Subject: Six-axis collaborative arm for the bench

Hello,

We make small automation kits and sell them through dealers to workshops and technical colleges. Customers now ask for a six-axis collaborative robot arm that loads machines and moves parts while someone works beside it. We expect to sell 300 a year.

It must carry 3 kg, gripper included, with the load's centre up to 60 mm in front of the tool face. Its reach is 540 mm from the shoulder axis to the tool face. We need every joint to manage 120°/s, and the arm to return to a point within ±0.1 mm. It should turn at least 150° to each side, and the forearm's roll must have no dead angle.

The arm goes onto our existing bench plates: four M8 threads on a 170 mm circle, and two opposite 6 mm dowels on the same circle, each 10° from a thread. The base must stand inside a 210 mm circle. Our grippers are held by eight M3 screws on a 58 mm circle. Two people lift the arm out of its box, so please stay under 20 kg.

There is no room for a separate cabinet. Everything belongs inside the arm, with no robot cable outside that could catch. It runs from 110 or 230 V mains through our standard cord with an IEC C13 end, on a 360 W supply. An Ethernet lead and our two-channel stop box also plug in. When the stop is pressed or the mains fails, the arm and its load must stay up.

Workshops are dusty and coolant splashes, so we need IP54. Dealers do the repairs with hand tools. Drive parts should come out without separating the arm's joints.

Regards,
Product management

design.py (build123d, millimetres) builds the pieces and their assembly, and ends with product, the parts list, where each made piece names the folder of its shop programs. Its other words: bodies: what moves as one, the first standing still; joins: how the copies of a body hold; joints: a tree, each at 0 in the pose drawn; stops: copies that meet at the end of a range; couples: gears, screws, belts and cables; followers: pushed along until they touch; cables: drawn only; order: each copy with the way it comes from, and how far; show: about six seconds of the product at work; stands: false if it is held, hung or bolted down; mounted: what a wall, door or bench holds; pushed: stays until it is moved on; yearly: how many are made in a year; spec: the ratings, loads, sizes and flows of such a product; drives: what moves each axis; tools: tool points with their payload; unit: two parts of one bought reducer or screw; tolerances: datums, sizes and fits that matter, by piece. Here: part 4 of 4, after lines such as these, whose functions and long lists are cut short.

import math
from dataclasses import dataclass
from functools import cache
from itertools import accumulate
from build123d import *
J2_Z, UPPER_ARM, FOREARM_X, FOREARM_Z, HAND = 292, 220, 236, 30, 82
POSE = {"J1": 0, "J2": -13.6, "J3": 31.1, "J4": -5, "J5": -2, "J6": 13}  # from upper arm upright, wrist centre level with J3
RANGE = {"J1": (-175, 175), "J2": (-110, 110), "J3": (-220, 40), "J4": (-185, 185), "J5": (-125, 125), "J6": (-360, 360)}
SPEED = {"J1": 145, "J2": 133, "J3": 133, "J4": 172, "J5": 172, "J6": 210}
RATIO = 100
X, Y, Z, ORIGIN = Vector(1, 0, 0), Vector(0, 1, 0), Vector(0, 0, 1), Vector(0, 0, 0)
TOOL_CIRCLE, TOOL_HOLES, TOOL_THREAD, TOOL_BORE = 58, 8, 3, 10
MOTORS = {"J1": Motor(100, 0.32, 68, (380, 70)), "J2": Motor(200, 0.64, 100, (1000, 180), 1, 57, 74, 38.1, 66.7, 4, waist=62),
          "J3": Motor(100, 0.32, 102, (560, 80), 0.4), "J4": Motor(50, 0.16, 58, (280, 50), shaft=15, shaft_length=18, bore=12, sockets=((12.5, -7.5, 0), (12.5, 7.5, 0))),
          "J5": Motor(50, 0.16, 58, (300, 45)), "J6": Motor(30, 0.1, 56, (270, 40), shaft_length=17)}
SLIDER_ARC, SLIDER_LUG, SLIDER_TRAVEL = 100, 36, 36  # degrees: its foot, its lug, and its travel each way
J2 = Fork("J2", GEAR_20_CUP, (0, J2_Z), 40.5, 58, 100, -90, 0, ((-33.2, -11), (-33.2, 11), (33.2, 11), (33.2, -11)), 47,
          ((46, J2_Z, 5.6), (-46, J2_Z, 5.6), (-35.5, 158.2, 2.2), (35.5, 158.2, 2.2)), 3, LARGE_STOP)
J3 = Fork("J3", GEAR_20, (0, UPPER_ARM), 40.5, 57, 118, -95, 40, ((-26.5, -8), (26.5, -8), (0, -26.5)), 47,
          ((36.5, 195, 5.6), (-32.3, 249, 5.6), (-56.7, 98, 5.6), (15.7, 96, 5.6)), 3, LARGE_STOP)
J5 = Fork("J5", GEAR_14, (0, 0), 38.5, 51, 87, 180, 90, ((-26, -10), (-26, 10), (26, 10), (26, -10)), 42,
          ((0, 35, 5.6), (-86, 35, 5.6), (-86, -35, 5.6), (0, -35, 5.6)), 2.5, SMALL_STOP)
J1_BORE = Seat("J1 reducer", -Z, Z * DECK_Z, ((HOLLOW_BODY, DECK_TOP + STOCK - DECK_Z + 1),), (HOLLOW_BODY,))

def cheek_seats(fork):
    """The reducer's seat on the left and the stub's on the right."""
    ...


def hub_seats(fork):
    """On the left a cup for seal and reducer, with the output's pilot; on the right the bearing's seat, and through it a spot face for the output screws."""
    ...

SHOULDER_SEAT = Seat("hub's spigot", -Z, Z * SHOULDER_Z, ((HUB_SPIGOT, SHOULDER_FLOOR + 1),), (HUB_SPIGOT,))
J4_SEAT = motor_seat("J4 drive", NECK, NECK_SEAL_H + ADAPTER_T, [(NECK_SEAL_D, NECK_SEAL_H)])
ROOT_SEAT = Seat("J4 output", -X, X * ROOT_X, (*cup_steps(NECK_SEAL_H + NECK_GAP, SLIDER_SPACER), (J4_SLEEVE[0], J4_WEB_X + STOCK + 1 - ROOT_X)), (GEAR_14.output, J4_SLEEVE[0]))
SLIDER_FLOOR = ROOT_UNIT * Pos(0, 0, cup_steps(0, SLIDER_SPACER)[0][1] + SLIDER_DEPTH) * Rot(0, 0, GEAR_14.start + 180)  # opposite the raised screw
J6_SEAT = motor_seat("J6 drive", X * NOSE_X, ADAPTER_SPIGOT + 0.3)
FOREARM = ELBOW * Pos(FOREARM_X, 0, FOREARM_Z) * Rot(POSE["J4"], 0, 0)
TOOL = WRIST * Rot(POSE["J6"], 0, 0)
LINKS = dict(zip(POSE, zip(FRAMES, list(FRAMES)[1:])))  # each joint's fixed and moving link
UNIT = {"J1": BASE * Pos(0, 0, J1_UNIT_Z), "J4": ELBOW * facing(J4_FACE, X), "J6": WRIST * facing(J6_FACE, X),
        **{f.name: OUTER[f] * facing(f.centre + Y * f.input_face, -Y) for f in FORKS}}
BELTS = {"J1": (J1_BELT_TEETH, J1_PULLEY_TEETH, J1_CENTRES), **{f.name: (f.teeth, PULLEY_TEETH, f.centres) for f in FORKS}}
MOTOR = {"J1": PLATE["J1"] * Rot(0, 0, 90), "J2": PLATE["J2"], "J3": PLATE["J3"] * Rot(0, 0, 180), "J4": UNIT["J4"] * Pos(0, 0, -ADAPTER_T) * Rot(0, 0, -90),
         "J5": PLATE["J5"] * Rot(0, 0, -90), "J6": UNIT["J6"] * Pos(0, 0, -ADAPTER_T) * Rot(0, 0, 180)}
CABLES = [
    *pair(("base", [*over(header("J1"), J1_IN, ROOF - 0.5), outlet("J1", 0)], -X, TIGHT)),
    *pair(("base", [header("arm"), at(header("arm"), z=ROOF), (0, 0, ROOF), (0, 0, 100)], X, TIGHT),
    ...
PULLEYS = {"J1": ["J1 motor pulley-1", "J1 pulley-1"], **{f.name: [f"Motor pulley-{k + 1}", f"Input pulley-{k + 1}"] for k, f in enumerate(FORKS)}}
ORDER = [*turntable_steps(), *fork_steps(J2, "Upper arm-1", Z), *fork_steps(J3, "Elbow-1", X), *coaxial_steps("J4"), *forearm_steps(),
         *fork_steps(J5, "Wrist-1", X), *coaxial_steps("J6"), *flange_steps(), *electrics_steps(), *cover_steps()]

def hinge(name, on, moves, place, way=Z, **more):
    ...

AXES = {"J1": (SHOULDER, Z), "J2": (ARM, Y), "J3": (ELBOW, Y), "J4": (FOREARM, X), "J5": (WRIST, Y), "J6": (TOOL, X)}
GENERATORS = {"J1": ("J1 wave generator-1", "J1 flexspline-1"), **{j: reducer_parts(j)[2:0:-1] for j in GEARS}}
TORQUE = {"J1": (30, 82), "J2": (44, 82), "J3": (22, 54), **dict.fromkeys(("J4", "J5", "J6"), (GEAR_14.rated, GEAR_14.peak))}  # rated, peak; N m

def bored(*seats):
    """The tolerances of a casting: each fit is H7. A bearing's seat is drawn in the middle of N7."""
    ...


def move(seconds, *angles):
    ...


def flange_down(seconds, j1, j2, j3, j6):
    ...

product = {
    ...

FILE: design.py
    "joints": [*(hinge(j, *LINKS[j], *AXES[j], range=[round(end - POSE[j], 1) for end in RANGE[j]]) for j in POSE),
               *(hinge(f"{j} input", LINKS[j][0], f"{j} input", UNIT[j], -Z if j != "J1" else Z) for j in BELTS),
               *(hinge(f"{j} rotor", LINKS[j][0], f"{j} rotor", MOTOR[j]) for j in POSE),
               hinge("J4 stop", "forearm", "slider", FOREARM * SLIDER_FLOOR, range=[-2 * SLIDER_TRAVEL, 0], holds_by="load")],  # the slider lies at the lower end of its way
    "stops": [{"joint": "J4 stop", "at": end, "between": ["Stop slider-1", "Forearm-1"]} for end in (-2 * SLIDER_TRAVEL, 0)],
    "followers": [{"joint": "J4 stop", "between": ["Stop slider-1", "J4 stop screw-1"], "pushed": True}],
    "couples": [*({"follows": f"{j} input" if j in BELTS else f"{j} rotor", "drive": j, "ratio": -RATIO, "between": GENERATORS[j], "unit": True} for j in POSE),
                *({"follows": f"{j} rotor", "drive": f"{j} input", "between": PULLEYS[j], "belt": f"{j} belt-1"} for j in BELTS)],
    "drives": [{"joint": j, "by": [f"{j} motor-1", f"{j} rotor-1"], "rated": TORQUE[j][0], "peak": TORQUE[j][1], "speed": SPEED[j], "brake": bool(MOTORS[j].brake)} for j in POSE],
    "tools": [{"on": "Tool flange-1", "at": (TOOL * Pos(HAND, 0, 0)).position, "payload_kg": 3}],
    # Mains, 110 or 220 V, 3.5 A: fused inlet, switch in the live core, supply; its leads are sleeved, and lie behind the guard's wall. The arm carries 48 V at most.
    # Earth has a stud of its own on the bottom plate; from there one lead each goes to the supply, the base and the rear panel.
    # 48 V, 7.5 A, from the supply: fuse, precharge and a transistor switch on the board, then the black cables to the six drives, on two contacts for each pole.
    # The motors' plates add up to 530 W, which no move asks at once: the controller shares out the supply's 360 W by limiting speed and acceleration, and peak torque is for low speed.
    # A comparator on the board puts the braking resistor (white leads) across that rail at 53 V: 6.5 A, 340 W.
    # 48 V, 0.5 A, through the two force-guided stop relays: the drives' torque enable, and the brakes of J2 and J3, 0.15 A each (black cables).
    # 24 V, 0.4 A, from a converter on the board: logic and encoders of the drives (black cables); relay coils, stop box, one input and one output (stop socket).
    # 3.3 V, 0.6 A, from a second converter: controller, Ethernet (Ethernet socket) and CAN.
    # Each motor holds its drive, encoder and brake output. The violet CAN cable and the black one run from the board to J1, and from the board through J2 to J6 in turn.
    # Either channel of the stop button takes torque enable and brake supply away and opens the motor rail; the brakes close, and the drives short their windings, which slows the other axes.
    # The relays pull in again only by the reset button, and only if both have dropped. A hold-to-run button on the stop box releases the brakes without motor power.
    # The arm's cables are loose fine-stranded cores in a braid, which twist in the hollow axes between a clip and the next plug's clamp. Each is drawn as one round cable
    # They are threaded with their contacts crimped on, and the plug's housing goes on after.
    # The leads in the base have service loops under the guard's roof, so that the panel and the bottom plate come out with them plugged in
    "cables": CABLES,
    "order": ORDER,
    "show": [flange_down(1, -70, 45, 15, 0), flange_down(0.6, -70, 5, 8, 0), flange_down(1.9, 110, 5, 8, 180), flange_down(0.6, 110, 45, 15, 180),
             move(1.3, 20, -25, -37, 120, -60, 20), move(1.2, *POSE.values())],
    "tolerances": {"Base": bored(J1_BORE), "Shoulder": bored(SHOULDER_SEAT, *cheek_seats(J2)), "Upper arm": bored(*hub_seats(J2), *cheek_seats(J3)),
                   "Elbow": bored(*hub_seats(J3), J4_SEAT[0]), "Forearm": bored(ROOT_SEAT, *cheek_seats(J5)), "Wrist": bored(*hub_seats(J5), J6_SEAT[0])},
    "stands": False,
    "mounted": ["Base-1"],
    "spec": {"grams": 18000, "volts": 230, "watts": 360, "ip": 54, "mates": [["Tool flange-1", f"PCD {TOOL_CIRCLE}"]]},
}
